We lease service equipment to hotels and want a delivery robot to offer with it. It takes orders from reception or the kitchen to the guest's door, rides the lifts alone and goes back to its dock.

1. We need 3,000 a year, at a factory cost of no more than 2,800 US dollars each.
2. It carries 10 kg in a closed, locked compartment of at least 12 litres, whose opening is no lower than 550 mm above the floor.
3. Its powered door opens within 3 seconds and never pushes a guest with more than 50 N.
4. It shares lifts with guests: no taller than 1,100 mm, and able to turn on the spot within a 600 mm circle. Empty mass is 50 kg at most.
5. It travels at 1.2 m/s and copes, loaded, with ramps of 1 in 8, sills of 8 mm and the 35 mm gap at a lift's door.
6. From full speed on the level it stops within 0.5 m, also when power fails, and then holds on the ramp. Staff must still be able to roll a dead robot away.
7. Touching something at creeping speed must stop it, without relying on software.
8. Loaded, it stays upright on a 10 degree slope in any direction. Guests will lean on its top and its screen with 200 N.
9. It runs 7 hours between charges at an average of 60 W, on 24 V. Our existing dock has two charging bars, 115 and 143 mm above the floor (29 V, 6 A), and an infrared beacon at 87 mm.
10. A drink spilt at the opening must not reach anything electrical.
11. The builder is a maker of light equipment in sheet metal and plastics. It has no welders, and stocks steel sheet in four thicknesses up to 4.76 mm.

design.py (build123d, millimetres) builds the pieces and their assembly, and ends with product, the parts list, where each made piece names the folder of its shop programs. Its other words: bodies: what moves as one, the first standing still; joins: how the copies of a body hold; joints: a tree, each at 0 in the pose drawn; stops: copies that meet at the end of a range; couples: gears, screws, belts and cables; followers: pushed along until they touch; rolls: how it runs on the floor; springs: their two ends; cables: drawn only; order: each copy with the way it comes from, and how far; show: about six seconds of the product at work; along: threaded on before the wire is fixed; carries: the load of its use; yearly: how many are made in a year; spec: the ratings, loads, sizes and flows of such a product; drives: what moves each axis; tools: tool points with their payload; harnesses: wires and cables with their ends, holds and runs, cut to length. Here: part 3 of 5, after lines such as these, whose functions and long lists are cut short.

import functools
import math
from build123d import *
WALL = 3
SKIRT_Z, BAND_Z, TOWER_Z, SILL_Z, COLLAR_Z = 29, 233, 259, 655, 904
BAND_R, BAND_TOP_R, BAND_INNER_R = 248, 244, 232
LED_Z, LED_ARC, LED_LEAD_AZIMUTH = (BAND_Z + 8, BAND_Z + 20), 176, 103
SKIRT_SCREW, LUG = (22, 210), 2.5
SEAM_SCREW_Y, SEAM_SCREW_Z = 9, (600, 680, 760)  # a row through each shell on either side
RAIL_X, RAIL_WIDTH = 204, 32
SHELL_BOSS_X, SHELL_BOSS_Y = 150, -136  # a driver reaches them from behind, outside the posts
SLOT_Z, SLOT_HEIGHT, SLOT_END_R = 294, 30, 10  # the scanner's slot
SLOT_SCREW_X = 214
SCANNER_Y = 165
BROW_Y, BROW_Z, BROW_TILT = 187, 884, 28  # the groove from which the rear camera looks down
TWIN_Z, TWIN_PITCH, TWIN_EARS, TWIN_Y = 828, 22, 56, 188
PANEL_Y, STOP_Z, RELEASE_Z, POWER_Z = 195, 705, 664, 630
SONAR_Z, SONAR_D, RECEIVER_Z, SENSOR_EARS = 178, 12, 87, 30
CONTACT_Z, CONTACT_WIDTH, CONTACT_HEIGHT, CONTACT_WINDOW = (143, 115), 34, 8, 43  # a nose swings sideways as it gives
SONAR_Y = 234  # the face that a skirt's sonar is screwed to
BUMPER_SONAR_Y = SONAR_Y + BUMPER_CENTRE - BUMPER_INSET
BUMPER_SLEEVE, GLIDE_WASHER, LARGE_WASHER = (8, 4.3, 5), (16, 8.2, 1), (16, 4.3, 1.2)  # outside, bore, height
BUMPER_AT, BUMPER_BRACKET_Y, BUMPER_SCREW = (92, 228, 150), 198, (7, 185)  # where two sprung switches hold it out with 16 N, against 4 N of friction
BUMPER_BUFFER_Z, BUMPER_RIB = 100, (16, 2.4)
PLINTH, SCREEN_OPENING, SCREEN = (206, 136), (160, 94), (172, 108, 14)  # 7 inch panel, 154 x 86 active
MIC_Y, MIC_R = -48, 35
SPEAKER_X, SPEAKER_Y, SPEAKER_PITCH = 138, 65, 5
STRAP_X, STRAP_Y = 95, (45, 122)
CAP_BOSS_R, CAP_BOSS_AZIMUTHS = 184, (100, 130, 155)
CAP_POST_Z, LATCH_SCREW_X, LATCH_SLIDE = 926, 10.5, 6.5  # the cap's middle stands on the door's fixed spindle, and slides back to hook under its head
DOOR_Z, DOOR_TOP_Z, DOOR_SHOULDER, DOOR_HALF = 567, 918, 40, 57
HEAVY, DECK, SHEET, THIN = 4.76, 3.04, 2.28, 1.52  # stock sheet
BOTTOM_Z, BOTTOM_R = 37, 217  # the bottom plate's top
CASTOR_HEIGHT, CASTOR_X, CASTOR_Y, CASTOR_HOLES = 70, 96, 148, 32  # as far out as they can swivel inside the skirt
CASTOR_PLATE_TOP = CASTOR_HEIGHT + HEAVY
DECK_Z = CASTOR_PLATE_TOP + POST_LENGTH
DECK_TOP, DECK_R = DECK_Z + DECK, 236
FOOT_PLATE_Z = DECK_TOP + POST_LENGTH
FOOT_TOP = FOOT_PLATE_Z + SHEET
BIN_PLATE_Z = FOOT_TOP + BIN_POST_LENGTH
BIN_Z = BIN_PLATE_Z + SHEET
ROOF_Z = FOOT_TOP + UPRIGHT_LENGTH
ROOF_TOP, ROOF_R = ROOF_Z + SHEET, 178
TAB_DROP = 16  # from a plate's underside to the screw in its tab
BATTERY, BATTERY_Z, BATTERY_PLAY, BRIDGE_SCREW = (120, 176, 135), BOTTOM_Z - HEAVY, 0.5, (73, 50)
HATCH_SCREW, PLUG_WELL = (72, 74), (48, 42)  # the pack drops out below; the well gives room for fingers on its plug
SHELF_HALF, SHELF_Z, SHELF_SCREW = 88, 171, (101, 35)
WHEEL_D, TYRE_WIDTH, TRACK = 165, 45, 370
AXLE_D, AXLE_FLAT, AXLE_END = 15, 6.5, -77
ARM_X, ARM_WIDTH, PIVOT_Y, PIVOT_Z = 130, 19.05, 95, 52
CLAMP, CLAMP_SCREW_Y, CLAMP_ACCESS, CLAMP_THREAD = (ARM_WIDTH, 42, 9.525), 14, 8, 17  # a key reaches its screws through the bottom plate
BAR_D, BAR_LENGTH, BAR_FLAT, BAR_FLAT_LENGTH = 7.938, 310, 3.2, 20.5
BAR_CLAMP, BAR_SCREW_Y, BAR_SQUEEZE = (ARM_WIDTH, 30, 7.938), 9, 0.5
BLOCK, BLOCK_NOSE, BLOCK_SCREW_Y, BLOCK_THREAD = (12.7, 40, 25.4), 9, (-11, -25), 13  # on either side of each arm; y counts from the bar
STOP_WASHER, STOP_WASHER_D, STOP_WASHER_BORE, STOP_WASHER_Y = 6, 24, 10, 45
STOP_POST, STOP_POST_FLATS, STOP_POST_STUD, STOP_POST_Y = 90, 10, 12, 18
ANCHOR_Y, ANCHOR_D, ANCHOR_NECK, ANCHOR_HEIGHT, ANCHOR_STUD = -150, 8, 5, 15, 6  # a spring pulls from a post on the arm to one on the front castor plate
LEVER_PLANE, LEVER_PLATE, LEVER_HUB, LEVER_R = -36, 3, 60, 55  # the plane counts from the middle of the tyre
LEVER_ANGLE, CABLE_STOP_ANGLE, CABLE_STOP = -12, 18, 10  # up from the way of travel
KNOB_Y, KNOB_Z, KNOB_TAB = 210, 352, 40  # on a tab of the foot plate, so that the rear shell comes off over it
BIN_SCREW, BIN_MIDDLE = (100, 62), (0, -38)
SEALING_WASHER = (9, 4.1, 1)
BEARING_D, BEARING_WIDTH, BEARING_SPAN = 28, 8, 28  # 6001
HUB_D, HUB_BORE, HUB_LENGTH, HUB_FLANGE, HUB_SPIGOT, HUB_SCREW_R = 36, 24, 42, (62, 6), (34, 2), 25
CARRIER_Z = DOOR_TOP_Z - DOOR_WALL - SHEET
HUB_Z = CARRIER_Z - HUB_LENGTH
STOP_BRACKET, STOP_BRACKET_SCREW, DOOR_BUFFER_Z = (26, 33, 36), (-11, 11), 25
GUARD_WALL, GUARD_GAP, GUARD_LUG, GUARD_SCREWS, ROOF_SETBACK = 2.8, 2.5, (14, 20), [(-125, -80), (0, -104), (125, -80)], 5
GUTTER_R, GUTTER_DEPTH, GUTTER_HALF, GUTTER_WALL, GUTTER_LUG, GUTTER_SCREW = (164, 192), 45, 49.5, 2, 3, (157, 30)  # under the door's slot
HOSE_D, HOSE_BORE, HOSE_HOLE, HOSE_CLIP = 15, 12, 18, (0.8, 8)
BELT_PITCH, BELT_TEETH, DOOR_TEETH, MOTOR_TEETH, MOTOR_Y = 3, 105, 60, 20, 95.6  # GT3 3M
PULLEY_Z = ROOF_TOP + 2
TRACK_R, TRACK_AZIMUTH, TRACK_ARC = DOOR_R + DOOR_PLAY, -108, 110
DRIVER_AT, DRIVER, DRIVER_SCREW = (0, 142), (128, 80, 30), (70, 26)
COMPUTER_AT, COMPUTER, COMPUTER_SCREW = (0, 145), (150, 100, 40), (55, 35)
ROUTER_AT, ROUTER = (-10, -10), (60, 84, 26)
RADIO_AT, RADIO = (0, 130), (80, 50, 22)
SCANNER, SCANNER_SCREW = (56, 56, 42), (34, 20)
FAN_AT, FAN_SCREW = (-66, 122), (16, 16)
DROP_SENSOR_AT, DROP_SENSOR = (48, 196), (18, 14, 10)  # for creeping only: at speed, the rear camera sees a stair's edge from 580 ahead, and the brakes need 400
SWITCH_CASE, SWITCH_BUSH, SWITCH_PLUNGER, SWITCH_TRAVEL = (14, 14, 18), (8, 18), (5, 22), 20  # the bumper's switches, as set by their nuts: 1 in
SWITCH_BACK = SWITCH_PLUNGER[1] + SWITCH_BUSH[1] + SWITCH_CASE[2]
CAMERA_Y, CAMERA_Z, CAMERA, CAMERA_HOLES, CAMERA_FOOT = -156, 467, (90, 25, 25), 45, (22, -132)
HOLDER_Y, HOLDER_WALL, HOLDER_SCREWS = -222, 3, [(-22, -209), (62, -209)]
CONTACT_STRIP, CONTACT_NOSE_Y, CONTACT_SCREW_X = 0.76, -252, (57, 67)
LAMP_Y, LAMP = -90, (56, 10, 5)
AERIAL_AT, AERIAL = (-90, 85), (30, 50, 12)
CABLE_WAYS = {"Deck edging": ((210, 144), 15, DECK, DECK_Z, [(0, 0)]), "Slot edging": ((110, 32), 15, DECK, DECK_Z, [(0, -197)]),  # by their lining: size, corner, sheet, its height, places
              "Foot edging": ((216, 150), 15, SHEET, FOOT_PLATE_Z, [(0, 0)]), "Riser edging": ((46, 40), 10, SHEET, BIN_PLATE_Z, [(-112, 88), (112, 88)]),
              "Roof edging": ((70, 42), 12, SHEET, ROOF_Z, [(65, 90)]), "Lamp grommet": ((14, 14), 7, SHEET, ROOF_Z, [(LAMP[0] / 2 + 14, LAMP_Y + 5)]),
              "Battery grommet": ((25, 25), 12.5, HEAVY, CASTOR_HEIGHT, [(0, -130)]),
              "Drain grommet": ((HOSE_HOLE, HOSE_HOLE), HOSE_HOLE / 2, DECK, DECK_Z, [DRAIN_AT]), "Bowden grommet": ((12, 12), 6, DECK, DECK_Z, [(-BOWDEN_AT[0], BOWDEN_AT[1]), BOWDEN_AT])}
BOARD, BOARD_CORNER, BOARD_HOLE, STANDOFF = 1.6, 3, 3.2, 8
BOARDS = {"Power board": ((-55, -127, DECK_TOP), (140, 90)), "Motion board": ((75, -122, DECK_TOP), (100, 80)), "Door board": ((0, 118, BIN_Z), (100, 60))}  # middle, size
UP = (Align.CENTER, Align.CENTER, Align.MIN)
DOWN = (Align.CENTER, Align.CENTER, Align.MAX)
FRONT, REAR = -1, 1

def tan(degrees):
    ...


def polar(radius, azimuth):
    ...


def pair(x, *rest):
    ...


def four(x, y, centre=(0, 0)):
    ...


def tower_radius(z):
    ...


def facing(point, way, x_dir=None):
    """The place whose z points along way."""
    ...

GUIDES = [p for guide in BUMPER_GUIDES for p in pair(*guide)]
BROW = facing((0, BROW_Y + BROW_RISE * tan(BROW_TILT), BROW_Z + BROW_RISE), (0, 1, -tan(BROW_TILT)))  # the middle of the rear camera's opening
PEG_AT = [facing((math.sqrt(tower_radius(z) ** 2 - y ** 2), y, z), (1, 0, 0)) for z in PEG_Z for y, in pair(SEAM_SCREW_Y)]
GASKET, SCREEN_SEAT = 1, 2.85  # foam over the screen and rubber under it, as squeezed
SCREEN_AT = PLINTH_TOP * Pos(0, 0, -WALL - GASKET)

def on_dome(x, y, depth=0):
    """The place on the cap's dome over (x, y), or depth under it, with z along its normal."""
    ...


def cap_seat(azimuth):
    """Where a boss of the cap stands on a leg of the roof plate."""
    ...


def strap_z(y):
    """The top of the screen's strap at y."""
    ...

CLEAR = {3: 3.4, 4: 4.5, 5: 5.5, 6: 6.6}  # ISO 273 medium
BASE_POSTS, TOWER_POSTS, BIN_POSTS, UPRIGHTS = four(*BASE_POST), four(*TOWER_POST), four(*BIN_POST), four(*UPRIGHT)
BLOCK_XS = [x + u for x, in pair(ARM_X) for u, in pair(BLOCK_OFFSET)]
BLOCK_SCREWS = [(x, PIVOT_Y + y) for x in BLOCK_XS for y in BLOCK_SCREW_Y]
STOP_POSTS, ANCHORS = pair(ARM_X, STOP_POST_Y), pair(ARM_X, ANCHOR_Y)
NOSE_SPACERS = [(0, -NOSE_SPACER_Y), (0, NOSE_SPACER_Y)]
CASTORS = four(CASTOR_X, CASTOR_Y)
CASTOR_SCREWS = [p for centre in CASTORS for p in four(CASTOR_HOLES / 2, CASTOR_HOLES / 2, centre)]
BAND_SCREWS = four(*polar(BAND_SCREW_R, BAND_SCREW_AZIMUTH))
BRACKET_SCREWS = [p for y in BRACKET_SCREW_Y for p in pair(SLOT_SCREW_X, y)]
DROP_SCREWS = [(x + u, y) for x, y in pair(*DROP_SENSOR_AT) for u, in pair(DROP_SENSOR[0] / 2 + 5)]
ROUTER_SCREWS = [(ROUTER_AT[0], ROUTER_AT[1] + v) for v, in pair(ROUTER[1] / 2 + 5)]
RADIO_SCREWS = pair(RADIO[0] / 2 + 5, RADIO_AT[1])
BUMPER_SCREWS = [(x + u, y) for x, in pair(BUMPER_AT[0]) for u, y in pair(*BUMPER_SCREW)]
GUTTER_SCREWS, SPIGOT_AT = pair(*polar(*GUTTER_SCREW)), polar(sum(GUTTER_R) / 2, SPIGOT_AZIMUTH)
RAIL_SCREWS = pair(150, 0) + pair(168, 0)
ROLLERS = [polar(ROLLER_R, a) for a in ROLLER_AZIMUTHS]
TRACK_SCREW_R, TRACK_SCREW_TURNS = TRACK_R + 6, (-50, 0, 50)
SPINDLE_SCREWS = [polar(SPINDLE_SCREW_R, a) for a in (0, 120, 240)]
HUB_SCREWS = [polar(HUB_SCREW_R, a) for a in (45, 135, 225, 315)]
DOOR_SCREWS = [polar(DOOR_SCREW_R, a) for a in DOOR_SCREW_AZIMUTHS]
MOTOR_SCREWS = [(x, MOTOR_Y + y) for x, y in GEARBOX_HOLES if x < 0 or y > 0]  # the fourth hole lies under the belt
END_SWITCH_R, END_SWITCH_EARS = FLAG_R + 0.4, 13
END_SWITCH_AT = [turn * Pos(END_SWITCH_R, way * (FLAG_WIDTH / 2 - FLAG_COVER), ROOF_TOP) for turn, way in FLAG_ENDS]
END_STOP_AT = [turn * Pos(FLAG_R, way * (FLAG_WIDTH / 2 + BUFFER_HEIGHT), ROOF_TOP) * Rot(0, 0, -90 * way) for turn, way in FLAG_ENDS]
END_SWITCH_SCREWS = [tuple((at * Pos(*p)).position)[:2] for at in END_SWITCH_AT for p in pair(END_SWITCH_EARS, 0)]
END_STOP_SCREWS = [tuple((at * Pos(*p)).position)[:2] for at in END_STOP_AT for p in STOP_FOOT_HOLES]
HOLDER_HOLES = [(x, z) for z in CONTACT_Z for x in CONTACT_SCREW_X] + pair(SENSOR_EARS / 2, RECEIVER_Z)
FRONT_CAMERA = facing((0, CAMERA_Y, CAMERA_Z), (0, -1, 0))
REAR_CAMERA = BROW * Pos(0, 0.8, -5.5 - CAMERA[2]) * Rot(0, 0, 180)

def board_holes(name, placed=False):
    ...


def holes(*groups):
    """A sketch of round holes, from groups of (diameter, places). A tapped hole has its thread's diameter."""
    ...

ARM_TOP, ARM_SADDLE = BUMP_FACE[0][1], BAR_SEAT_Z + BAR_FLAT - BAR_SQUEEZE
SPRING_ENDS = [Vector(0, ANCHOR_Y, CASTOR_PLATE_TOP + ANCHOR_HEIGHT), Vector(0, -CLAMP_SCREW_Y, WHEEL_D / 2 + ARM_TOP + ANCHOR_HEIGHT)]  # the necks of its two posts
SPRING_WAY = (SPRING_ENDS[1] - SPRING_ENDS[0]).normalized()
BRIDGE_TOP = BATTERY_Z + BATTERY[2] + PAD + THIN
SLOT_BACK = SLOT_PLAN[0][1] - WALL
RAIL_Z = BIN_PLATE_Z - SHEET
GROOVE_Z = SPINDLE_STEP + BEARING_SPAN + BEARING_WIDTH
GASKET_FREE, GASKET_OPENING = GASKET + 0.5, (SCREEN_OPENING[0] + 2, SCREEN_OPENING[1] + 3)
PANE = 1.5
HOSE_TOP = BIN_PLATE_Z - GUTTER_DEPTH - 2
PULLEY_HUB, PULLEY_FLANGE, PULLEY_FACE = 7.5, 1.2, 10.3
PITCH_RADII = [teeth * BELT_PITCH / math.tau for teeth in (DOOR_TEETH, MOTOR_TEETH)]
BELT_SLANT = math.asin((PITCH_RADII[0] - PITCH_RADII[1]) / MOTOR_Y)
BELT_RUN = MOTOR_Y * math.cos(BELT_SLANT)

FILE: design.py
def make_circlip(groove, thickness):
    with BuildPart() as clip:
        with BuildSketch():
            with Locations((0.4, 0)):
                Circle(groove / 2 + 1.75 * thickness)
            Circle(groove / 2, mode=Mode.SUBTRACT)
            Rectangle(groove, 2, align=(Align.MAX, Align.CENTER), mode=Mode.SUBTRACT)
        extrude(amount=thickness)
    return clip.part


# Sockets of the bought units, in their own coordinates: plug, middle of the mouth, the way out.
PLUGS = {"RJ45": (11.9, 6.9, 13), "USB-A": (12.5, 5.1, 12), "USB-C": (8.4, 2.6, 6.5), "SMA": (8.4, 8.4, 4), "barrel": (6, 6, 9.5), "XT60": (15.9, 8.6, 8), "pluggable 5.08 3": (15.7, 15.4, 8),
         "JST XH 2": (7.7, 6.1, 5), "JST XH 3": (10.2, 6.1, 5), "JST XH 4": (12.7, 6.1, 5), "JST XH 7": (20.2, 6.1, 5), "JST PH 2": (6.2, 4.9, 4.5), "JST PH 3": (8.2, 4.9, 4.5), "JST PH 4": (10.2, 4.9, 4.5)}
TOP, BELOW, AHEAD, BACK, LEFT, RIGHT = (0, 0, 1), (0, 0, -1), (0, -1, 0), (0, 1, 0), (-1, 0, 0), (1, 0, 0)
SOCKETS = {
    "Battery": {"output": ("XT60", (0, -BATTERY[1] / 2, 14), AHEAD), "gauge": ("JST XH 3", (16, -BATTERY[1] / 2, 18), AHEAD)},
    "Servo driver": {"supply": ("XT60", (-10, -28, 30), TOP), "control": ("JST XH 4", (10, -28, 30), TOP),
                     "left phases": ("pluggable 5.08 3", (-52, -28, 30), TOP), "left encoder": ("JST XH 7", (-50, -6, 30), TOP),
                     "right phases": ("pluggable 5.08 3", (52, -28, 30), TOP), "right encoder": ("JST XH 7", (50, -6, 30), TOP)},
    "Computer": {"supply": ("barrel", (-66, -50, 22), AHEAD), "rear camera": ("USB-A", (-48, -50, 22), AHEAD), "radio": ("USB-A", (-28, -50, 22), AHEAD),
                 "front camera": ("USB-A", (-8, -50, 22), AHEAD), "scanner": ("RJ45", (14, -50, 18), AHEAD), "serial": ("JST PH 3", (62, -50, 22), AHEAD), "router": ("RJ45", (38, -50, 18), AHEAD)},
    "Router": {"computer": ("RJ45", (0, -30, 14), AHEAD), "screen": ("RJ45", (-24, -30, 14), AHEAD), "supply": ("barrel", (25, 30, 14), BACK), "aerial": ("SMA", (-25, 30, 14), BACK)},
    "Scanner": {"data": ("RJ45", (14, -28, 24), AHEAD), "supply": ("JST XH 2", (-14, -28, 20), AHEAD)},
    "Lift radio": {"usb": ("USB-C", (-28, -25, 12), AHEAD)},
    "Depth camera": {"usb": ("USB-C", (37, -12.5, 12), AHEAD)},
    "Sonar": {"io": ("JST PH 4", (0, 0, -12), BELOW)},
    "Twin sonar": {"io": ("JST PH 4", (0, 0, -12), BELOW)},
    "Drop sensor": {"io": ("JST PH 3", (0, 0, 10), TOP)},
    "Dock receiver": {"io": ("JST PH 3", (0, 6, 6), BACK)},
    "Bumper switch": {"io": ("JST PH 2", (0, 0, -SWITCH_BACK), BELOW)},
    "Screen": {"supply": ("JST XH 2", (45, 6, -22), BELOW), "data": ("RJ45", (70, 6, -22), BELOW), "microphones": ("JST PH 4", (18, -54, -8), AHEAD),
               "left speaker": ("JST PH 2", (-86, 2, -10), LEFT), "right speaker": ("JST PH 2", (86, 2, -10), RIGHT)},
}

def socket_mouths(name):
    with BuildPart() as mouths:
        for kind, at, way in SOCKETS[name].values():
            with Locations(facing(at, way)):
                Box(*PLUGS[kind], align=DOWN)
                if kind == "XT60":
                    with GridLocations(7.2, 0, 2, 1):
                        Cylinder(1.75, PLUGS[kind][2], align=DOWN, mode=Mode.SUBTRACT)
    return mouths.part


def case(name, size, screws=(), hole=CLEAR[3], ear=2, below=0):
    """A unit's case standing on z = 0, with a flange for its screws and its sockets."""
    with BuildPart() as box:
        with BuildSketch(Plane.XY.offset(-below)):
            RectangleRounded(*size[:2], 2)
        extrude(amount=size[2])
        if screws:
            with BuildSketch():
                RectangleRounded(2 * max(x for x, y in screws) + 8, 2 * max(y for x, y in screws) + 10, 2)
                add(holes((hole, screws)), mode=Mode.SUBTRACT)
            extrude(amount=ear)
        if name in SOCKETS:
            add(socket_mouths(name), mode=Mode.SUBTRACT)
    return box.part


def make_servo_driver():
    with BuildPart() as driver:
        add(case("Servo driver", DRIVER, four(*DRIVER_SCREW), CLEAR[4], 3.3))
        with Locations((0, 22, DRIVER[2])):
            with GridLocations(8, 0, 14, 1):
                Box(4, 30, 10, mode=Mode.SUBTRACT)  # fins
    return driver.part


def make_computer():
    with BuildPart() as computer:
        add(case("Computer", COMPUTER))
        with Locations((0, 0, COMPUTER[2])):
            with GridLocations(0, 8, 1, 11):
                Box(COMPUTER[0], 5, 16, mode=Mode.SUBTRACT)  # fins
        extrude(holes((4, four(*COMPUTER_SCREW))), amount=8, mode=Mode.SUBTRACT)
    return computer.part


def make_screen():
    with BuildPart() as screen:
        add(case("Screen", SCREEN, below=SCREEN[2]))
        with BuildSketch(Plane.XY.offset(-SCREEN[2])):  # the computer's housing
            with Locations((22, 2)):
                RectangleRounded(120, 52, 3)
        extrude(amount=-8)
        add(socket_mouths("Screen"), mode=Mode.SUBTRACT)
    return screen.part


def make_lift_radio():
    with BuildPart() as radio:
        add(case("Lift radio", RADIO, pair(RADIO[0] / 2 + 5, 0)))
        with Locations((28, 12, RADIO[2])):
            Cone(5, 3, 105, align=UP)  # aerial
    return radio.part


def make_scanner():
    with BuildPart() as scanner:
        add(case("Scanner", SCANNER, four(*SCANNER_SCREW), CLEAR[4], 4))
        with Locations((0, 0, SCANNER[2])):
            Cone(25, 22, SLOT_Z + 12 - DECK_TOP - SCANNER[2], align=UP)
    return scanner.part


def make_depth_camera():
    with BuildPart() as camera:
        add(case("Depth camera", CAMERA))
        extrude(holes((3, pair(CAMERA_HOLES / 2, 0))), amount=5, mode=Mode.SUBTRACT)
        with Locations(*[(x, 0, CAMERA[2]) for x in (-30, -8, 20, 33)]):
            Cylinder(4.5, 2, mode=Mode.SUBTRACT)  # lenses
    return camera.part


def make_sonar():
    with BuildPart() as sonar:
        add(case("Sonar", (20, 18, 20), pair(SENSOR_EARS / 2, 0), ear=-2, below=12))
        Cylinder(SONAR_D / 2, 15.5, align=UP)
    return sonar.part


def make_twin_sonar():
    with BuildPart() as sonar:
        add(case("Twin sonar", (44, 18, 18), pair(TWIN_EARS / 2, 0), ear=-2, below=12))
        extrude(holes((SONAR_D, pair(TWIN_PITCH / 2, 0))), amount=14)
    return sonar.part


def make_dock_receiver():
    with BuildPart() as receiver:
        add(case("Dock receiver", (20, 12, 12), pair(SENSOR_EARS / 2, 0)))
        with BuildSketch(Plane.XY.offset(12)):
            SlotOverall(14, 6)
        extrude(amount=6.7)
    return receiver.part


def make_bumper_switch():
    """z = 0 is the plunger's tip."""
    with BuildPart() as switch:
        add(case("Bumper switch", SWITCH_CASE, below=SWITCH_BACK))
        with Locations((0, 0, -SWITCH_PLUNGER[1])):
            Cylinder(SWITCH_BUSH[0] / 2, SWITCH_BUSH[1], align=DOWN)
            Cylinder(SWITCH_PLUNGER[0] / 2 + 0.05, 10 + SWITCH_TRAVEL, align=DOWN, mode=Mode.SUBTRACT)
    return switch.part


def make_bumper_plunger():
    with BuildPart() as plunger:
        Cylinder(SWITCH_PLUNGER[0] / 2, SWITCH_PLUNGER[1] + 10, align=DOWN)
        chamfer(plunger.edges().sort_by(Axis.Z)[-1], 0.4)
    return plunger.part


def make_fan_frame():
    with BuildPart() as frame:
        with BuildSketch():
            RectangleRounded(40, 40, 3)
            add(holes((38, [(0, 0)]), (CLEAR[3], four(*FAN_SCREW))), mode=Mode.SUBTRACT)
        extrude(amount=10)
        Cylinder(10, 2, align=UP)
        with PolarLocations(0, 2, angular_range=180):
            Box(39, 2.5, 1.5, align=UP)
    return frame.part


def make_fan_rotor():
    with BuildPart() as rotor:
        with Locations((0, 0, 2)):
            Cylinder(10, 7.5, align=UP)
        with Locations((0, 0, 6)):
            with PolarLocations(13.5, 7):
                Box(9, 8, 0.8, rotation=(40, 0, 0))
    return rotor.part


def make_end_switch():
    with BuildPart() as switch:
        add(case("End switch", (14, 7, 15), pair(END_SWITCH_EARS, 0), ear=3.5))
        with Locations((0, 0, 5)):
            Box(5, 10, 10, align=UP, mode=Mode.SUBTRACT)
    return switch.part


def led_seat(z):
    """The radius of the band's inner wall, on the channel's side."""
    return BAND_INNER_R + 2.3 + (WALL - 2.3) * (z - BAND_Z) / (TOWER_Z - WALL - BAND_Z)


def make_led_strip():
    """Its back is stuck inside the band's channel, and it shines outward through the outer wall."""
    low, high = (led_seat(z) + 0.02 for z in LED_Z)
    with BuildPart() as strip:
        with BuildSketch(Plane.XZ.rotated((0, 0, 90 - LED_ARC / 2))):
            Polygon((low, LED_Z[0]), (low + 2, LED_Z[0]), (high + 2, LED_Z[1]), (high, LED_Z[1]), align=None)
        revolve(axis=Axis.Z, revolution_arc=LED_ARC)
    return strip.part


def make_microphone_array():
    with BuildPart() as array:
        Cylinder(MIC_R + 7, 3, align=DOWN)
        Box(3, 4, 1, align=UP)
        with PolarLocations(MIC_R, 6, 90):
            Box(3, 4, 1, align=UP)
    return array.part


# Units from their data sheets
WORM_BOX_L = 58  # gearbox length
WORM_BOX_W = 40  # gearbox width
WORM_BOX_H = 33  # gearbox height
WORM_END = 18  # from the shaft to the gearbox's far end
WORM_MOTOR = 31.5  # motor diameter
WORM_MOTOR_L = 52  # motor length
WORM_SHAFT = 8  # output shaft's diameter
WORM_OUT = 25  # shaft beyond the mounting face
WORM_FLAT = 7  # shaft across its flat
WORM_FLAT_L = 12  # length of the flat
WORM_BACK = 0  # shaft beyond the other side (0 = one shaft end)
WORM_BOSS = 13  # diameter of the bush round the shaft
WORM_BOSS_H = 1  # height of that bush
WORM_HX = 48  # fixing holes, along the gearbox
WORM_HY = 30  # fixing holes, across
WORM_SCREW = 4  # fixing thread, metric coarse
WORM_DEEP = 6  # depth of the thread


def make_worm_gearbox():
    mid = WORM_END - WORM_BOX_L / 2
    with BuildPart() as gearbox:
        with Locations((mid, 0, -WORM_BOX_H / 2)):
            Box(WORM_BOX_L, WORM_BOX_W, WORM_BOX_H)
        fillet(gearbox.edges().filter_by(Axis.Z), 3)
        with BuildSketch(Plane.XY.offset(-2)):
            with Locations((mid, 0)):
                RectangleRounded(WORM_BOX_L, WORM_BOX_W, 3)
                RectangleRounded(WORM_BOX_L - 0.8, WORM_BOX_W - 0.8, 2.6, mode=Mode.SUBTRACT)
        extrude(amount=-0.4, mode=Mode.SUBTRACT)  # the joint under the cover plate
        with Locations((0, 0, WORM_BOSS_H / 2)):
            Cylinder(WORM_BOSS / 2, WORM_BOSS_H)
        with Locations((0, 0, -WORM_BOX_H / 2)):
            Cylinder(WORM_SHAFT / 2 + 0.05, 2 * WORM_BOX_H, mode=Mode.SUBTRACT)
        with Locations(*[(mid + x * WORM_HX / 2, y * WORM_HY / 2, -WORM_DEEP / 2) for x in (-1, 1) for y in (-1, 1)]):
            Cylinder(WORM_SCREW / 2, WORM_DEEP, mode=Mode.SUBTRACT)
    return gearbox.part


def make_worm_motor():
    back = WORM_END - WORM_BOX_L - WORM_MOTOR_L
    with BuildPart() as motor:
        with Locations(Location((back + WORM_MOTOR_L / 2, 0, -WORM_BOX_H / 2), (0, 90, 0))):
            Cylinder(WORM_MOTOR / 2, WORM_MOTOR_L)
        fillet(motor.faces().sort_by(Axis.X)[0].edges(), 1.5)
        with Locations(Location((back - 1.2, 0, -WORM_BOX_H / 2), (0, 90, 0))):
            Cylinder(WORM_MOTOR * 0.2, 2.4)  # the rear bearing
    return motor.part


def make_worm_tags():
    back = WORM_END - WORM_BOX_L - WORM_MOTOR_L
    with BuildPart() as tags:
        with Locations((back - 4, WORM_MOTOR * 0.33, -WORM_BOX_H / 2), (back - 4, -WORM_MOTOR * 0.33, -WORM_BOX_H / 2)):
            Box(8, 0.5, 2.8)
            Cylinder(0.6, 3, rotation=(90, 0, 0), mode=Mode.SUBTRACT)
    return tags.part


def make_worm_shaft():
    with BuildPart() as shaft:
        with Locations((0, 0, (WORM_OUT - WORM_BOX_H - WORM_BACK) / 2)):
            Cylinder(WORM_SHAFT / 2, WORM_OUT + WORM_BOX_H + WORM_BACK)
        chamfer(shaft.edges().filter_by(GeomType.CIRCLE), 0.4)
        with Locations((WORM_FLAT, 0, WORM_OUT - WORM_FLAT_L / 2)):
            Box(WORM_SHAFT, WORM_SHAFT, WORM_FLAT_L, mode=Mode.SUBTRACT)
        if WORM_BACK:
            with Locations((WORM_FLAT, 0, WORM_FLAT_L / 2 - WORM_BOX_H - WORM_BACK)):
                Box(WORM_SHAFT, WORM_SHAFT, WORM_FLAT_L, mode=Mode.SUBTRACT)
    return shaft.part


SPEAKER_D = 40  # outside diameter
SPEAKER_H = 5.5  # depth over all
SPEAKER_RIM = 2.6  # width of the gasket on the rim
SPEAKER_RIM_H = 0.7  # gasket thickness
SPEAKER_TRAY = 3  # basket depth, rim to floor
SPEAKER_FLOOR = 32.6  # diameter of the basket's floor
SPEAKER_CUP = 17  # magnet cup diameter
SPEAKER_VENT = 3.5  # vents in the floor


def make_speaker_basket():
    a, b, g = SPEAKER_D / 2 - SPEAKER_RIM - 0.8, SPEAKER_FLOOR / 2, -SPEAKER_RIM_H
    with BuildPart() as basket:
        with BuildSketch(Plane.XZ):  # 0.5 mm sheet, pressed to a tray with a flat rim
            with BuildLine():
                Polyline((0, -SPEAKER_TRAY), (b, -SPEAKER_TRAY), (a, g), (SPEAKER_D / 2, g), (SPEAKER_D / 2, g - 0.5), (a + 0.5, g - 0.5), (b + 0.4, -SPEAKER_TRAY - 0.5), (0, -SPEAKER_TRAY - 0.5), close=True)
            make_face()
        revolve(axis=Axis.Z)
        with PolarLocations((SPEAKER_CUP + SPEAKER_FLOOR) / 4, 6):
            Cylinder(SPEAKER_VENT / 2, 100, mode=Mode.SUBTRACT)
        with Locations((0, 0, -SPEAKER_H)):
            Cylinder(SPEAKER_CUP / 2, SPEAKER_H - SPEAKER_TRAY, align=(Align.CENTER, Align.CENTER, Align.MIN))  # the magnet in its cup
        fillet(basket.edges().group_by(Axis.Z)[0], 0.5)
    return basket.part


def make_speaker_cone():
    a, g, c = SPEAKER_D / 2 - SPEAKER_RIM, -SPEAKER_RIM_H, SPEAKER_CUP * 0.36
    roll, low = 0.07 * SPEAKER_D, -SPEAKER_TRAY + 0.6
    with BuildPart() as cone:
        with BuildSketch(Plane.XZ):  # rim, roll, cone and dome: one curve drawn twice, 0.25 mm apart
            with BuildLine():
                for up in (0, 0.25):
                    Line((a - 0.02, g + up), (a - 0.8, g + up))
                    ThreePointArc((a - 0.8, g + up), (a - 0.8 - roll / 2, g + up + 0.1 * roll), (a - 0.8 - roll, g + up))
                    Line((a - 0.8 - roll, g + up), (c, low + up))
                    ThreePointArc((c, low + up), (c / 2, low + up + 0.19 * c), (0, low + up + 0.25 * c))
                Line((a - 0.02, g), (a - 0.02, g + 0.25))
                Line((0, low + 0.25 * c), (0, low + 0.25 * c + 0.25))
            make_face()
        revolve(axis=Axis.Z)
    return cone.part


def make_speaker_gasket():
    with BuildPart() as gasket:
        Cylinder(SPEAKER_D / 2, SPEAKER_RIM_H, align=(Align.CENTER, Align.CENTER, Align.MAX))
        Cylinder(SPEAKER_D / 2 - SPEAKER_RIM, SPEAKER_RIM_H, align=(Align.CENTER, Align.CENTER, Align.MAX), mode=Mode.SUBTRACT)
    return gasket.part


def make_speaker_terminals():
    wide = (SPEAKER_FLOOR - SPEAKER_CUP) / 2 - 0.6
    with BuildPart() as terminals:
        with Locations((0, -(SPEAKER_FLOOR + SPEAKER_CUP) / 4, -SPEAKER_TRAY - 0.5)):
            Box(SPEAKER_CUP * 0.38, wide, 0.6, align=(Align.CENTER, Align.CENTER, Align.MAX))
        with Locations((-SPEAKER_CUP * 0.1, -(SPEAKER_FLOOR + SPEAKER_CUP) / 4, -SPEAKER_TRAY - 1.1), (SPEAKER_CUP * 0.1, -(SPEAKER_FLOOR + SPEAKER_CUP) / 4, -SPEAKER_TRAY - 1.1)):
            Cylinder(min(wide, SPEAKER_CUP * 0.2) * 0.4, 0.2, align=(Align.CENTER, Align.CENTER, Align.MAX))  # solder
    return terminals.part


ESTOP_D = 16  # threaded body in the hole
ESTOP_COLLAR = 20  # collar diameter
ESTOP_COLLAR_H = 5  # collar height
ESTOP_HEAD = 30  # mushroom head diameter
ESTOP_HEAD_H = 14  # head height
ESTOP_RISE = 27  # head's top above the panel, without a key
ESTOP_TRAVEL = 4  # travel to the latch
ESTOP_KEY_D = 0  # lock barrel in the head, 0 for twist release
ESTOP_PANEL = 2  # panel thickness that it is drawn for
ESTOP_MAX_PANEL = 3.5  # thickest panel
ESTOP_NUT = 20  # fixing ring diameter
ESTOP_NUT_H = 4  # fixing ring height
ESTOP_DEEP = 28  # depth behind the panel's front, without solder tabs
ESTOP_BLOCK_W = 8.8  # width of one contact block
ESTOP_BLOCK_L = 17.8  # length of the contact blocks
ESTOP_BLOCKS = 2  # contact blocks side by side
ESTOP_SCREW = 0  # head of a terminal screw, turned from behind (0: solder tabs)
ESTOP_TERM_W = 2.8  # solder tab's width (0: screw terminals)
ESTOP_TERM_T = 0.5  # solder tab's thickness
ESTOP_TERM_L = 6  # solder tab's length


def make_estop_body():
    with BuildPart() as body:
        Cylinder(ESTOP_COLLAR / 2, ESTOP_COLLAR_H, align=(Align.CENTER, Align.CENTER, Align.MIN))
        fillet(body.edges().group_by(Axis.Z)[-1], 1.2)
        Cylinder(ESTOP_D / 2, ESTOP_MAX_PANEL + ESTOP_NUT_H + 2, rotation=(180, 0, 0), align=(Align.CENTER, Align.CENTER, Align.MIN))
        with Locations((0, 0, ESTOP_COLLAR_H)):
            Cylinder(0.41 * ESTOP_D + 0.15, 2 * ESTOP_TRAVEL + 2, mode=Mode.SUBTRACT)  # the head's stem slides here
    return body.part


def make_estop_head():
    with BuildPart() as head:
        with Locations((0, 0, ESTOP_RISE - ESTOP_HEAD_H / 2)):
            Cylinder(ESTOP_HEAD / 2, ESTOP_HEAD_H)
        fillet(head.edges().group_by(Axis.Z)[-1], 0.5 * ESTOP_HEAD_H)
        fillet(head.edges().group_by(Axis.Z)[0], 1.5)
        with Locations((0, 0, ESTOP_COLLAR_H - 0.8)):
            Cylinder(0.41 * ESTOP_D, ESTOP_RISE - ESTOP_COLLAR_H - 2, align=(Align.CENTER, Align.CENTER, Align.MIN))
        if ESTOP_KEY_D:
            with Locations((0, 0, ESTOP_RISE - 1)):
                Cylinder(ESTOP_KEY_D / 2, 5, align=(Align.CENTER, Align.CENTER, Align.MIN))
            with Locations((0, 0, ESTOP_RISE + 4)):
                Box(2, 0.55 * ESTOP_KEY_D, 6, mode=Mode.SUBTRACT)  # keyway
        else:
            with BuildSketch(Plane.XY.offset(ESTOP_RISE)):  # arrows that show the way to turn
                for a in (0, 120, 240):
                    SlotArc(CenterArc((0, 0), 0.19 * ESTOP_HEAD, a, 60), 0.035 * ESTOP_HEAD)
                    with Locations(Location((0.19 * ESTOP_HEAD * math.cos(math.radians(a)), 0.19 * ESTOP_HEAD * math.sin(math.radians(a)), 0), (0, 0, a + 30))):
                        RegularPolygon(0.07 * ESTOP_HEAD, 3)
            extrude(amount=-0.7, mode=Mode.SUBTRACT)
    return head.part


def make_estop_nut():
    with BuildPart() as nut:
        with Locations((0, 0, -ESTOP_PANEL - ESTOP_NUT_H / 2)):
            Cylinder(ESTOP_NUT / 2, ESTOP_NUT_H)
            with PolarLocations(ESTOP_NUT / 2, 12):
                Cylinder(0.05 * ESTOP_NUT, ESTOP_NUT_H, mode=Mode.SUBTRACT)
            Cylinder(ESTOP_D / 2, ESTOP_NUT_H, mode=Mode.SUBTRACT)
    return nut.part


def make_estop_contacts():
    top = -ESTOP_MAX_PANEL - ESTOP_NUT_H - 2
    with BuildPart() as contacts:
        with Locations((0, 0, top - 3)):
            Box(ESTOP_COLLAR, ESTOP_COLLAR, 6)  # coupling on the body's end
        fillet(contacts.edges().filter_by(Axis.Z), 2)
        with Locations((0, 0, (top - 6 - ESTOP_DEEP) / 2)):
            with GridLocations(ESTOP_BLOCK_W, 0, ESTOP_BLOCKS, 1):
                Box(ESTOP_BLOCK_W - 0.3, ESTOP_BLOCK_L, ESTOP_DEEP + top - 6)
        if ESTOP_SCREW:
            with GridLocations(ESTOP_BLOCK_W, ESTOP_BLOCK_L, ESTOP_BLOCKS, 2):
                with Locations((0, 0, 8 - ESTOP_DEEP)):
                    Box(4.5, 12, 4.5, mode=Mode.SUBTRACT)  # the wire goes in at the block's end
            with GridLocations(ESTOP_BLOCK_W, ESTOP_BLOCK_L - 10, ESTOP_BLOCKS, 2):
                with Locations((0, 0, -ESTOP_DEEP)):
                    Cylinder(ESTOP_SCREW / 2 + 0.5, 6, mode=Mode.SUBTRACT)
                with Locations((0, 0, 2.2 - ESTOP_DEEP)):
                    Cylinder(ESTOP_SCREW / 2, 2.4)  # terminal screw, sunk
                with Locations((0, 0, 1 - ESTOP_DEEP)):
                    Box(ESTOP_SCREW, 1, 1.6, mode=Mode.SUBTRACT)
        else:
            with Locations((0, 0, -ESTOP_DEEP - ESTOP_TERM_L / 2)):
                with GridLocations(ESTOP_BLOCK_W, ESTOP_BLOCK_L - 1.6 * ESTOP_TERM_W, ESTOP_BLOCKS, 2):
                    Box(ESTOP_TERM_W, ESTOP_TERM_T, ESTOP_TERM_L)
    return contacts.part


PUSH_BARREL = 16  # barrel thread, major diameter
PUSH_HEAD = 18  # head diameter
PUSH_HEAD_H = 2  # head height
PUSH_BUTTON = 12  # button diameter
PUSH_RAISE = 0.3  # how far the button stands above the head
PUSH_TRAVEL = 2.5  # button travel
PUSH_THREAD_L = 15  # threaded length behind the panel's front
PUSH_DEPTH = 26  # depth behind the panel's front, without the tabs
PUSH_TABS = [[-4.0, 0], [0, 0], [4.0, 0]]  # tabs' places, x and y
PUSH_TAB_L = 7  # tab length
PUSH_NUT = 18  # nut across flats
PUSH_PANEL = 2  # panel thickness for which the nut is drawn
PUSH_RING = []  # diameter of the light ring, on lit sizes


def make_push_body():
    with BuildPart() as body:
        with Locations((0, 0, PUSH_HEAD_H / 2)):
            Cylinder(PUSH_HEAD / 2, PUSH_HEAD_H)
        chamfer(body.edges().sort_by(Axis.Z)[-1], 0.8)
        with Locations((0, 0, -PUSH_THREAD_L / 2)):
            Cylinder(PUSH_BARREL / 2, PUSH_THREAD_L)
        with Locations((0, 0, -PUSH_DEPTH / 2)):
            Cylinder(PUSH_BARREL / 2 - 1, PUSH_DEPTH)  # plastic switch block
        with Locations(*[(x, y, -PUSH_DEPTH - PUSH_TAB_L / 2) for x, y in PUSH_TABS]):
            Box(0.5, 2.2 if PUSH_BARREL < 14 else 2.8, PUSH_TAB_L)
        with Locations(*[Location((x, y, -PUSH_DEPTH - PUSH_TAB_L + 2), (0, 90, 0)) for x, y in PUSH_TABS]):
            Cylinder(0.6, 1, mode=Mode.SUBTRACT)
        for ring in PUSH_RING:  # light ring round the button
            with Locations((0, 0, PUSH_HEAD_H)):
                Cylinder(ring / 2, 0.5, mode=Mode.SUBTRACT)
        with Locations((0, 0, PUSH_HEAD_H - 2.6 - PUSH_TRAVEL)):
            Cylinder(PUSH_BUTTON / 2 + 0.1, 9, align=(Align.CENTER, Align.CENTER, Align.MIN), mode=Mode.SUBTRACT)
    return body.part


def make_push_button():
    with BuildPart() as button:
        with Locations((0, 0, PUSH_HEAD_H - 2.5)):
            Cylinder(PUSH_BUTTON / 2, 2.5 + PUSH_RAISE, align=(Align.CENTER, Align.CENTER, Align.MIN))
        fillet(button.edges().sort_by(Axis.Z)[-1], 0.25)
    return button.part


def make_push_nut():
    with BuildPart() as nut:
        with BuildSketch(Plane.XY.offset(-PUSH_PANEL)):
            RegularPolygon(PUSH_NUT / 2, 6, major_radius=False)
            Circle(PUSH_BARREL / 2 + 0.04, mode=Mode.SUBTRACT)
        extrude(amount=-3)
    return nut.part


PILLAR_M = 3  # both threads, major diameter
PILLAR_PITCH = 0.5  # thread pitch
PILLAR_L = 8  # length of the hexagon, the height that it gives
PILLAR_STUD = 6  # stud length
PILLAR_AF = 5.5  # width across flats
PILLAR_DEPTH = 6  # female thread depth


def make_pillar_standoff():
    up, down = (Align.CENTER, Align.CENTER, Align.MIN), (Align.CENTER, Align.CENTER, Align.MAX)
    with BuildPart() as standoff:
        Cylinder(0.59 * PILLAR_AF, PILLAR_L, align=up)
        chamfer(standoff.edges().filter_by(GeomType.CIRCLE), 0.08 * PILLAR_AF)  # turned ends, which cut the hexagon's corners
        with BuildSketch():
            RegularPolygon(PILLAR_AF / 2, 6, major_radius=False, rotation=30)
        extrude(amount=PILLAR_L, mode=Mode.INTERSECT)
        with Locations((0, 0, PILLAR_L)):
            Cylinder(PILLAR_M / 2, PILLAR_DEPTH, align=down, mode=Mode.SUBTRACT)  # female thread, at its major diameter
        Cylinder(PILLAR_M / 2 - 0.65 * PILLAR_PITCH, 1.5 * PILLAR_PITCH, align=down)  # undercut
        with Locations((0, 0, -1.5 * PILLAR_PITCH)):
            Cylinder(PILLAR_M / 2, PILLAR_STUD - 1.5 * PILLAR_PITCH, align=down)  # stud
        chamfer(standoff.edges().group_by(Axis.Z)[0], 0.6 * PILLAR_PITCH)
    return standoff.part


# Where each copy stands
PLACES = {}


def put(piece, *places):
    """Notes the places of more copies of a piece, and gives their names."""
    known = PLACES.setdefault(piece, [])
    known += places or [Location()]
    return [f"{piece}-{n + 1}" for n in range(len(known) - max(len(places), 1), len(known))]


def unit(place, *pieces):
    return [put(piece, place)[0] for piece in pieces]


def place_of(copy):
    piece, _, number = copy.rpartition("-")
    return PLACES[piece][int(number) - 1]


def point_of(copy, point):
    """A point of a copy's own, in the product's frame."""
    return list((place_of(copy) * Pos(Vector(point))).position)


def way_of(copy, way=TOP):
    return list(Vector(point_of(copy, way)) - place_of(copy).position)


def over(points, z):
    return [Pos(x, y, z) for x, y in points]


def under(points, z):
    return [Pos(x, y, z) * Rot(180, 0, 0) for x, y in points]


def behind(place, spacing, depth):
    """Two screws that come from behind a unit's own z = -depth."""
    return [place * at for at in under(pair(spacing / 2, 0), -depth)]


CLINCHED = {}  # the sheet that each nut is pressed into


def clinch(sheet, d, *places):
    CLINCHED.update(dict.fromkeys(put(f"Clinch nut M{d}", *places), sheet))


def copies(piece, shape):
    return [place * shape for place in PLACES[piece]]


BOTH_ENDS = (Rot(0, 0, 180), Rot(0, 0, 0))  # left then right, or front then rear
for piece in ("Front skirt", "Rear skirt", "Front shell", "Rear shell", "Sensor window", "Top cap", "Door", "Dock holder"):
    put(piece)
for piece in ("Light band", "LED strip", "Side strip"):
    put(piece, *BOTH_ENDS)
seam_covers = put("Left seam cover") + put("Seam cover")
for piece, z in {"Bottom plate": BOTTOM_Z - HEAVY, "Battery": BATTERY_Z, "Battery hatch": BATTERY_Z - SHEET, "Battery bridge": BOTTOM_Z, "Deck": DECK_Z, "Foot plate": FOOT_PLATE_Z,
                 "Bin plate": BIN_PLATE_Z, "Gutter": BIN_PLATE_Z, "Cap latch": CAP_POST_Z, "Bin": BIN_Z, "Tray": BIN_Z + WALL, "Roof plate": ROOF_Z, "Drive guard": ROOF_TOP, "Spindle": ROOF_Z, "Door hub": HUB_Z, "Circlip": ROOF_Z + GROOVE_Z, "Door carrier": CARRIER_Z}.items():
    put(piece, Pos(0, 0, z))
edgings = {name: put(name, *over(places, z)) for name, (*_, z, places) in CABLE_WAYS.items()}

ARM_AT, BAR_AT = over(pair(ARM_X, 0), WHEEL_D / 2), Pos(0, PIVOT_Y, PIVOT_Z)
WHEEL_AT = [turn * facing((TRACK / 2, 0, WHEEL_D / 2), RIGHT) for turn in BOTH_ENDS]


def on_brakes(angle):
    """The motors are a left and a right one: on both, the hand release points the way of travel."""
    return [at * Pos(0, 0, LEVER_PLANE) * Rot(0, 0, turn) for at, turn in zip(WHEEL_AT, (180 - angle, angle))]


stators = [unit(at, "Hub axle", "Hub stator", "Hub winding", "Hub encoder", "Hub brake") for at in WHEEL_AT]
rotors = [unit(at, "Hub shell", "Hub magnets", "Hub cover", "Hub brake disc", "Tyre") + put("Hub bearing", at * Pos(0, 0, -23), at * Pos(0, 0, 11)) for at in WHEEL_AT]
brake_levers, cable_stops = put("Brake lever", *on_brakes(LEVER_ANGLE)), put("Cable stop", *on_brakes(CABLE_STOP_ANGLE))
arms = put("Swing arm", *ARM_AT)
clamps = put("Axle clamp", *[at * Pos(0, 0, -AXLE_FLAT) for at in ARM_AT])
clamp_screws = [put("Screw M6x25", *[at * end for end in under([(0, -CLAMP_SCREW_Y), (0, CLAMP_SCREW_Y)], -AXLE_FLAT - CLAMP[2])]) for at in ARM_AT]
put("Torsion bar", BAR_AT)
bar_clamps = put("Bar clamp", *over(pair(ARM_X, PIVOT_Y), PIVOT_Z + BAR_FLAT + BAR_CLAMP[2]))
bar_screws = [put("Screw M5x16", *[at * Pos(0, y, 0) for y, in pair(BAR_SCREW_Y)]) for at in PLACES["Bar clamp"]]
blocks = put("Pivot block", *[BAR_AT * Pos(x, 0, 0) for x in BLOCK_XS])
bushes = put("Pivot bush", *[place_of(block) * facing((0, 0, 0), way) * Pos(0, 0, BLOCK[0] / 2) for block, way in zip(blocks, (RIGHT, LEFT) * 2)])
block_screws = put("Screw M5x16", *under(BLOCK_SCREWS, BOTTOM_Z - HEAVY))
stop_washers = put("Stop washer", *over(pair(ARM_X, STOP_WASHER_Y), BOTTOM_Z))
arm_anchors = put("Spring post", *[at * Pos(0, -CLAMP_SCREW_Y, ARM_TOP) for at in ARM_AT])
plate_anchors = put("Spring post", *over(ANCHORS, CASTOR_PLATE_TOP))
springs = put("Spring", *[facing(SPRING_ENDS[0] + (x, 0, 0), tuple(SPRING_WAY)) * Pos(0, 0, -ANCHOR_NECK / 2) for x, in pair(ARM_X)])
stop_posts = put("Stop post", *under(STOP_POSTS, DECK_Z))
stop_post_nuts = put("Nut M6", *over(STOP_POSTS, DECK_TOP))
wheel_buffers = put("Buffer", *under(STOP_POSTS, DECK_Z - STOP_POST))

castor_plates = put("Castor plate", *[Pos(0, 0, CASTOR_HEIGHT) * turn for turn in BOTH_ENDS])
castors = [unit(Pos(x, y, CASTOR_HEIGHT) * Rot(0, 0, -90), "Castor mount", "Castor fork", "Castor wheels") for x, y in CASTORS]
castor_screws = [put("Screw M5x10", *over([(x, y) for x, y in CASTOR_SCREWS if y * side > 0], CASTOR_PLATE_TOP)) for side in (FRONT, REAR)]
spacers = put("Spacer", *over(BASE_POSTS + NOSE_SPACERS, BOTTOM_Z))
nose_screws = put("Screw M6x55", *under(NOSE_SPACERS, BOTTOM_Z - HEAVY))
nose_nuts = put("Nut M6", *over(NOSE_SPACERS, CASTOR_PLATE_TOP))
base_posts = put("Post", *over(BASE_POSTS, CASTOR_PLATE_TOP))
base_post_screws = put("Screw M6x55", *under(BASE_POSTS, BOTTOM_Z - HEAVY))

battery_pads = put("Foam pad", *[at * Rot(0, 0, 90) for at in over(pair(38, 0), BATTERY_Z + BATTERY[2] - 1)])
hatch_screws = put("Screw M4x8", *under(four(*HATCH_SCREW), BATTERY_Z - SHEET))
bridge_screws = put("Screw M4x6", *over(four(*BRIDGE_SCREW), BOTTOM_Z + THIN))
put("Router", Pos(*ROUTER_AT, BRIDGE_TOP) * Rot(0, 0, 90))
router_screws = put("Screw M3x5", *over(ROUTER_SCREWS, BRIDGE_TOP + 2))
put("Servo driver", Pos(*DRIVER_AT, CASTOR_PLATE_TOP))
driver_screws = put("Screw M4x8", *over(four(*DRIVER_SCREW, DRIVER_AT), CASTOR_PLATE_TOP + 3.3))
drop_sensors = put("Drop sensor", *over(pair(*DROP_SENSOR_AT), CASTOR_PLATE_TOP))
drop_screws = put("Screw M3x6", *over(DROP_SCREWS, CASTOR_PLATE_TOP + 2))
contacts = put("Charging contact", *[facing((0, HOLDER_Y, z), AHEAD) for z in CONTACT_Z])
put("Dock receiver", facing((0, HOLDER_Y, RECEIVER_Z), AHEAD))
dock_screws = put("Screw M3x10", *[facing((x, HOLDER_Y - (2 if z == RECEIVER_Z else CONTACT_STRIP), z), AHEAD) for x, z in HOLDER_HOLES])
dock_nuts = put("Nut M3", *[facing((x, HOLDER_Y + HOLDER_WALL, z), (0, 1, 0)) for x, z in HOLDER_HOLES])
holder_screws = put("Screw M4x8", *over(HOLDER_SCREWS, CASTOR_PLATE_TOP + LUG))
bumper_brackets = put("Bumper bracket", *[at * Rot(0, 0, 90) for at in over(pair(BUMPER_AT[0], BUMPER_BRACKET_Y), CASTOR_PLATE_TOP)])
bumper_screws = put("Screw M4x8", *over(BUMPER_SCREWS, CASTOR_PLATE_TOP + SHEET))
bumper_switches = [unit(facing(p, BACK), "Bumper switch", "Bumper plunger") for p in pair(*BUMPER_AT)]
bumper_nuts = [put("Switch nut", facing((x, BUMPER_BRACKET_Y - SHEET, z), AHEAD), facing((x, BUMPER_BRACKET_Y, z), BACK)) for x, _, z in pair(*BUMPER_AT)]
bumper_buffers = put("Buffer", *[facing(p, BACK) for p in pair(BUMPER_AT[0], BUMPER_BRACKET_Y, BUMPER_BUFFER_Z)])
bumper_buffer_nuts = put("Nut M4", *[facing(p, AHEAD) for p in pair(BUMPER_AT[0], BUMPER_BRACKET_Y - SHEET, BUMPER_BUFFER_Z)])

tower_posts = put("Post", *over(TOWER_POSTS, DECK_TOP))
tower_post_screws = put("Screw M6x16", *under(TOWER_POSTS, DECK_Z))
deck_screws = put("Screw M6x16", *over(BASE_POSTS, DECK_TOP))
put("Computer shelf", Pos(*COMPUTER_AT, SHELF_Z))
put("Computer", Pos(*COMPUTER_AT, SHELF_Z + SHEET))
computer_screws = put("Screw M4x8", *under(four(*COMPUTER_SCREW, COMPUTER_AT), SHELF_Z))
shelf_screws = put("Screw M4x8", *over(four(*SHELF_SCREW, COMPUTER_AT), DECK_TOP))
standoffs, board_screws = {}, {}
for name, ((x, y, z), _) in BOARDS.items():
    put(name, Pos(x, y, z + STANDOFF))
    standoffs[name] = put("Standoff", *over(board_holes(name, True), z))
    board_screws[name] = put("Screw M3x6", *over(board_holes(name, True), z + STANDOFF + BOARD))
put("Scanner", Pos(0, SCANNER_Y, DECK_TOP))
scanner_screws = put("Screw M4x8", *over(four(*SCANNER_SCREW, (0, SCANNER_Y)), DECK_TOP + 4))
fan = unit(Pos(*FAN_AT, DECK_TOP), "Fan frame", "Fan rotor")
fan_screws = put("Screw M3x16", *over(four(*FAN_SCREW, FAN_AT), DECK_TOP + 10))
shell_brackets = put("Shell bracket", *[at * Rot(0, 0, 90) for at in over(pair(SLOT_SCREW_X, SLOT_BACK), DECK_TOP)])
bracket_screws = put("Screw M4x6", *over(BRACKET_SCREWS, DECK_TOP + SHEET))

tower_screws = put("Screw M6x16", *over(TOWER_POSTS, FOOT_TOP))
uprights = put("Upright", *over(UPRIGHTS, FOOT_TOP))
upright_screws = put("Screw M5x16", *under(UPRIGHTS, FOOT_PLATE_Z))
put("Camera bracket", Pos(0, CAMERA_Y, FOOT_TOP) * Rot(0, 0, -90))
camera_bracket_screws = put("Screw M4x8", *over(pair(*CAMERA_FOOT), FOOT_TOP + SHEET))
cameras = put("Depth camera", FRONT_CAMERA, REAR_CAMERA)
camera_screws = [put("Screw M3x6", *behind(at, CAMERA_HOLES, SHEET)) for at in (FRONT_CAMERA, REAR_CAMERA)]
put("Lift radio", Pos(*RADIO_AT, FOOT_TOP))
radio_screws = put("Screw M3x6", *over(RADIO_SCREWS, FOOT_TOP + 2))

KNOB_AT = facing((0, KNOB_Y, KNOB_Z), BACK)
pull_control = unit(KNOB_AT, "Pull control", "Pull knob") + put("Pull control nut", KNOB_AT * Pos(0, 0, PUSH_PANEL - SHEET))
bin_posts = put("Bin post", *over(BIN_POSTS, FOOT_TOP))
bin_post_screws = put("Screw M6x16", *under(BIN_POSTS, FOOT_PLATE_Z))
bin_plate_screws = put("Screw M6x16", *over(BIN_POSTS, BIN_Z))
gutter_screws = put("Screw M3x5", *under(GUTTER_SCREWS, BIN_PLATE_Z - GUTTER_LUG))
put("Drain hose")
put("Hose clip", Pos(*SPIGOT_AT, HOSE_TOP - 3 - HOSE_CLIP[1]))
rails = put("Seam rail", *[turn * Pos(RAIL_X, 0, RAIL_Z) for turn in BOTH_ENDS])
rail_screws = put("Screw M4x8", *over(RAIL_SCREWS, BIN_Z))
rollers = put("Door roller", *over(ROLLERS, BIN_Z + 0.05))
roller_screws = put("Shoulder screw", *over(ROLLERS, BIN_Z))
roller_nuts = put("Nut M5", *under(ROLLERS, BIN_PLATE_Z))
put("Door track", Pos(0, 0, BIN_Z) * Rot(0, 0, TRACK_AZIMUTH - 90))
track_screws = put("Screw M3x6", *over([polar(TRACK_SCREW_R, TRACK_AZIMUTH + a) for a in TRACK_SCREW_TURNS], BIN_Z + LUG))
bin_washers = put("Sealing washer", *over(four(*BIN_SCREW, BIN_MIDDLE), BIN_Z + WALL))
bin_screws = put("Screw M4x10", *[at * Pos(0, 0, SEALING_WASHER[2]) for at in PLACES["Sealing washer"]])

roof_screws = put("Screw M5x16", *over(UPRIGHTS, ROOF_TOP))
spindle_screws = put("Countersunk screw", *over(SPINDLE_SCREWS, ROOF_TOP))
put("Bearing spacer", Pos(0, 0, HUB_Z + BEARING_WIDTH))
inner_rings = put("Bearing inner ring", Pos(0, 0, HUB_Z), Pos(0, 0, HUB_Z + BEARING_SPAN))
outer_rings = put("Bearing outer ring", *PLACES["Bearing inner ring"])
DOOR_PULLEY_TURN = Rot(0, 0, 180 - math.degrees(BELT_SLANT) + 180 / DOOR_TEETH)  # their grooves lie under the belt's teeth
MOTOR_PULLEY_TURN = Rot(0, 0, 180 - math.degrees(BELT_SLANT + (BELT_PITCH / 2 - BELT_RUN) / PITCH_RADII[1]) + 8 * 360 / MOTOR_TEETH)  # with the rear shell off, its set screw frees a dead door
HUB_UP = Pos(0, 0, PULLEY_HUB + 2 * PULLEY_FLANGE + PULLEY_FACE) * Rot(180, 0, 0)  # the belt runs close to the gearbox's bush
put("Door pulley", Pos(0, 0, PULLEY_Z) * DOOR_PULLEY_TURN * HUB_UP)
put("Motor pulley", Pos(0, MOTOR_Y, PULLEY_Z) * MOTOR_PULLEY_TURN * HUB_UP)
set_screws = put("Set screw", *[place_of(pulley) * facing((seat + 6, 0, PULLEY_HUB / 2), RIGHT) for pulley, seat in (("Door pulley-1", HUB_D / 2 - 0.02), ("Motor pulley-1", 3))])
put("Belt", Pos(0, 0, PULLEY_Z + PULLEY_FLANGE + PULLEY_FACE / 2) * Rot(0, 0, 90))
GEARMOTOR_AT = Pos(0, MOTOR_Y, ROOF_Z)
gearmotor = unit(GEARMOTOR_AT, "Door gearbox", "Door motor", "Door motor tags") + put("Gearbox shaft", GEARMOTOR_AT * MOTOR_PULLEY_TURN)
motor_screws = put("Screw M4x8", *over(MOTOR_SCREWS, ROOF_TOP))
end_switches = put("End switch", *END_SWITCH_AT)
end_switch_screws = put("Screw M3x6", *over(END_SWITCH_SCREWS, ROOF_TOP + 3.5))
stop_brackets = put("Stop bracket", *END_STOP_AT)
stop_screws = put("Screw M3x5", *over(END_STOP_SCREWS, ROOF_TOP + SHEET))
door_buffers = put("Buffer", *[at * facing((0, 0, DOOR_BUFFER_Z), RIGHT) for at in END_STOP_AT])
buffer_nuts = put("Nut M4", *[at * facing((-SHEET, 0, DOOR_BUFFER_Z), LEFT) for at in END_STOP_AT])
guard_screws = put("Screw M3x5", *over(GUARD_SCREWS, ROOF_TOP + LUG))
put("Bin lamp", *under([(0, LAMP_Y)], ROOF_Z))
put("Aerial", Pos(*AERIAL_AT, ROOF_TOP))
carrier_screws = put("Screw M4x8", *over(HUB_SCREWS, CARRIER_Z + SHEET))
door_screws = put("Screw M4x8", *over(DOOR_SCREWS, DOOR_TOP_Z))

put("Screen", SCREEN_AT)
put("Screen gasket", SCREEN_AT * Pos(0, 0, GASKET - GASKET_FREE))
straps = put("Screen strap", *[Pos(0, y, strap_z(y) - SHEET) * turn for y, turn in zip(STRAP_Y, BOTH_ENDS)])
screen_pads = put("Screen pad", *[Pos(0, y, strap_z(y)) for y in STRAP_Y])
strap_screws = put("Tapping screw 3.5x13", *[at for y in STRAP_Y for at in under(pair(STRAP_X, y), strap_z(y) - SHEET)])
speakers = [unit(on_dome(x, y, WALL + 2), "Speaker gasket", "Speaker basket", "Speaker cone", "Speaker terminals") for x, y in pair(SPEAKER_X, SPEAKER_Y)]
put("Microphone array", on_dome(0, MIC_Y, WALL + 2))
cap_screws = put("Tapping screw 3.5x13", *[facing(cap_seat(a), BELOW) * Pos(0, 0, SHEET) for a in CAP_BOSS_AZIMUTHS])
latch_screws = put("Tapping screw 3.5x13", *under(pair(LATCH_SCREW_X, 0), CAP_POST_Z))

sonars = put("Sonar", facing((0, -SONAR_Y, SONAR_Z), AHEAD), facing((0, BUMPER_SONAR_Y, SONAR_Z), BACK))
sonar_screws = [put("Tapping screw 2.9x9.5", *behind(at, SENSOR_EARS, 2)) for at in PLACES["Sonar"]]
skirt_screws = put("Screw M4x8", *under(pair(SKIRT_SCREW[0], -SKIRT_SCREW[1]), BOTTOM_Z - HEAVY - LUG))
bumper_sleeves, glide_washers = put("Bumper sleeve", *over(GUIDES, DECK_TOP)), put("Glide washer", *over(GUIDES, DECK_TOP))
sleeve_washers = put("Large washer", *over(GUIDES, DECK_TOP + BUMPER_SLEEVE[2]))
sleeve_screws = put("Screw M4x10", *over(GUIDES, DECK_TOP + BUMPER_SLEEVE[2] + LARGE_WASHER[2]))
band_spacers = put("Band spacer", *over([(x, y) for x, y in BAND_SCREWS if y > 0], DECK_TOP))
band_washers = put("Large washer", *over(BAND_SCREWS, BAND_Z + WALL))
band_screws = put("Screw M4x16", *over(BAND_SCREWS, BAND_Z + WALL + LARGE_WASHER[2]))
front_shell_screws = put("Tapping screw 4.2x13", *[facing(p, BACK) for p in pair(SHELL_BOSS_X, SHELL_BOSS_Y + SHEET, FOOT_PLATE_Z - TAB_DROP)])
put("Twin sonar", facing((0, TWIN_Y, TWIN_Z), (0, 1, 0)))
twin_screws = put("Tapping screw 2.9x9.5", *behind(place_of("Twin sonar-1"), TWIN_EARS, 2))
put("Rear pane", BROW * Pos(0, WALL * tan(BROW_TILT), -WALL - PANE))
STOP_AT, RELEASE_AT, POWER_AT = (facing((0, PANEL_Y, z), BACK) for z in (STOP_Z, RELEASE_Z, POWER_Z))
stop_button = unit(STOP_AT, "Stop body", "Stop head", "Stop contacts") + put("Stop nut", STOP_AT * Pos(0, 0, ESTOP_PANEL - WALL))
power_button = unit(POWER_AT, "Power switch", "Power button") + put("Power switch nut", POWER_AT * Pos(0, 0, PUSH_PANEL - WALL))
release_button = unit(RELEASE_AT, "Release switch", "Release button") + put("Release switch nut", RELEASE_AT * Pos(0, 0, PUSH_PANEL - WALL))
rear_shell_screws = put("Screw M4x8", *[facing(p, (0, 1, 0)) for p in pair(SLOT_SCREW_X, SLOT_BACK + WALL, SLOT_Z)])
SEAM_SCREWS = [p for z in SEAM_SCREW_Z for p in pair(SEAM_SCREW_Y, z)]
seam_screws = put("Screw M4x10", *[turn * facing((max(tower_radius(z - 3), tower_radius(z + 3)) - 0.07, y, z), RIGHT) for turn in BOTH_ENDS for y, z in SEAM_SCREWS])
peg_grommets = [put("Peg grommet", *[turn * at for at in PEG_AT]) for turn in BOTH_ENDS]

clinch("Battery bridge-1", 3, *under(ROUTER_SCREWS, BRIDGE_TOP - THIN))
clinch("Computer shelf-1", 4, *under(four(*SHELF_SCREW, COMPUTER_AT), DECK_Z - SHEET))
clinch("Foot plate-1", 4, *under(pair(*CAMERA_FOOT), FOOT_PLATE_Z))
clinch("Bin plate-1", 4, *under(four(*BIN_SCREW, BIN_MIDDLE), BIN_PLATE_Z))
clinch("Door carrier-1", 4, *under(DOOR_SCREWS, CARRIER_Z))
for bracket, rail, turn in zip(shell_brackets, rails, BOTH_ENDS):
    clinch(bracket, 4, place_of(bracket) * facing((-SHEET, 0, SLOT_Z - DECK_TOP), LEFT))
    clinch(rail, 4, *[turn * at for at in under(RAIL_SCREWS[1::2], RAIL_Z) + [facing((RAIL_X - SHEET, y, z), LEFT) for y, z in SEAM_SCREWS]])
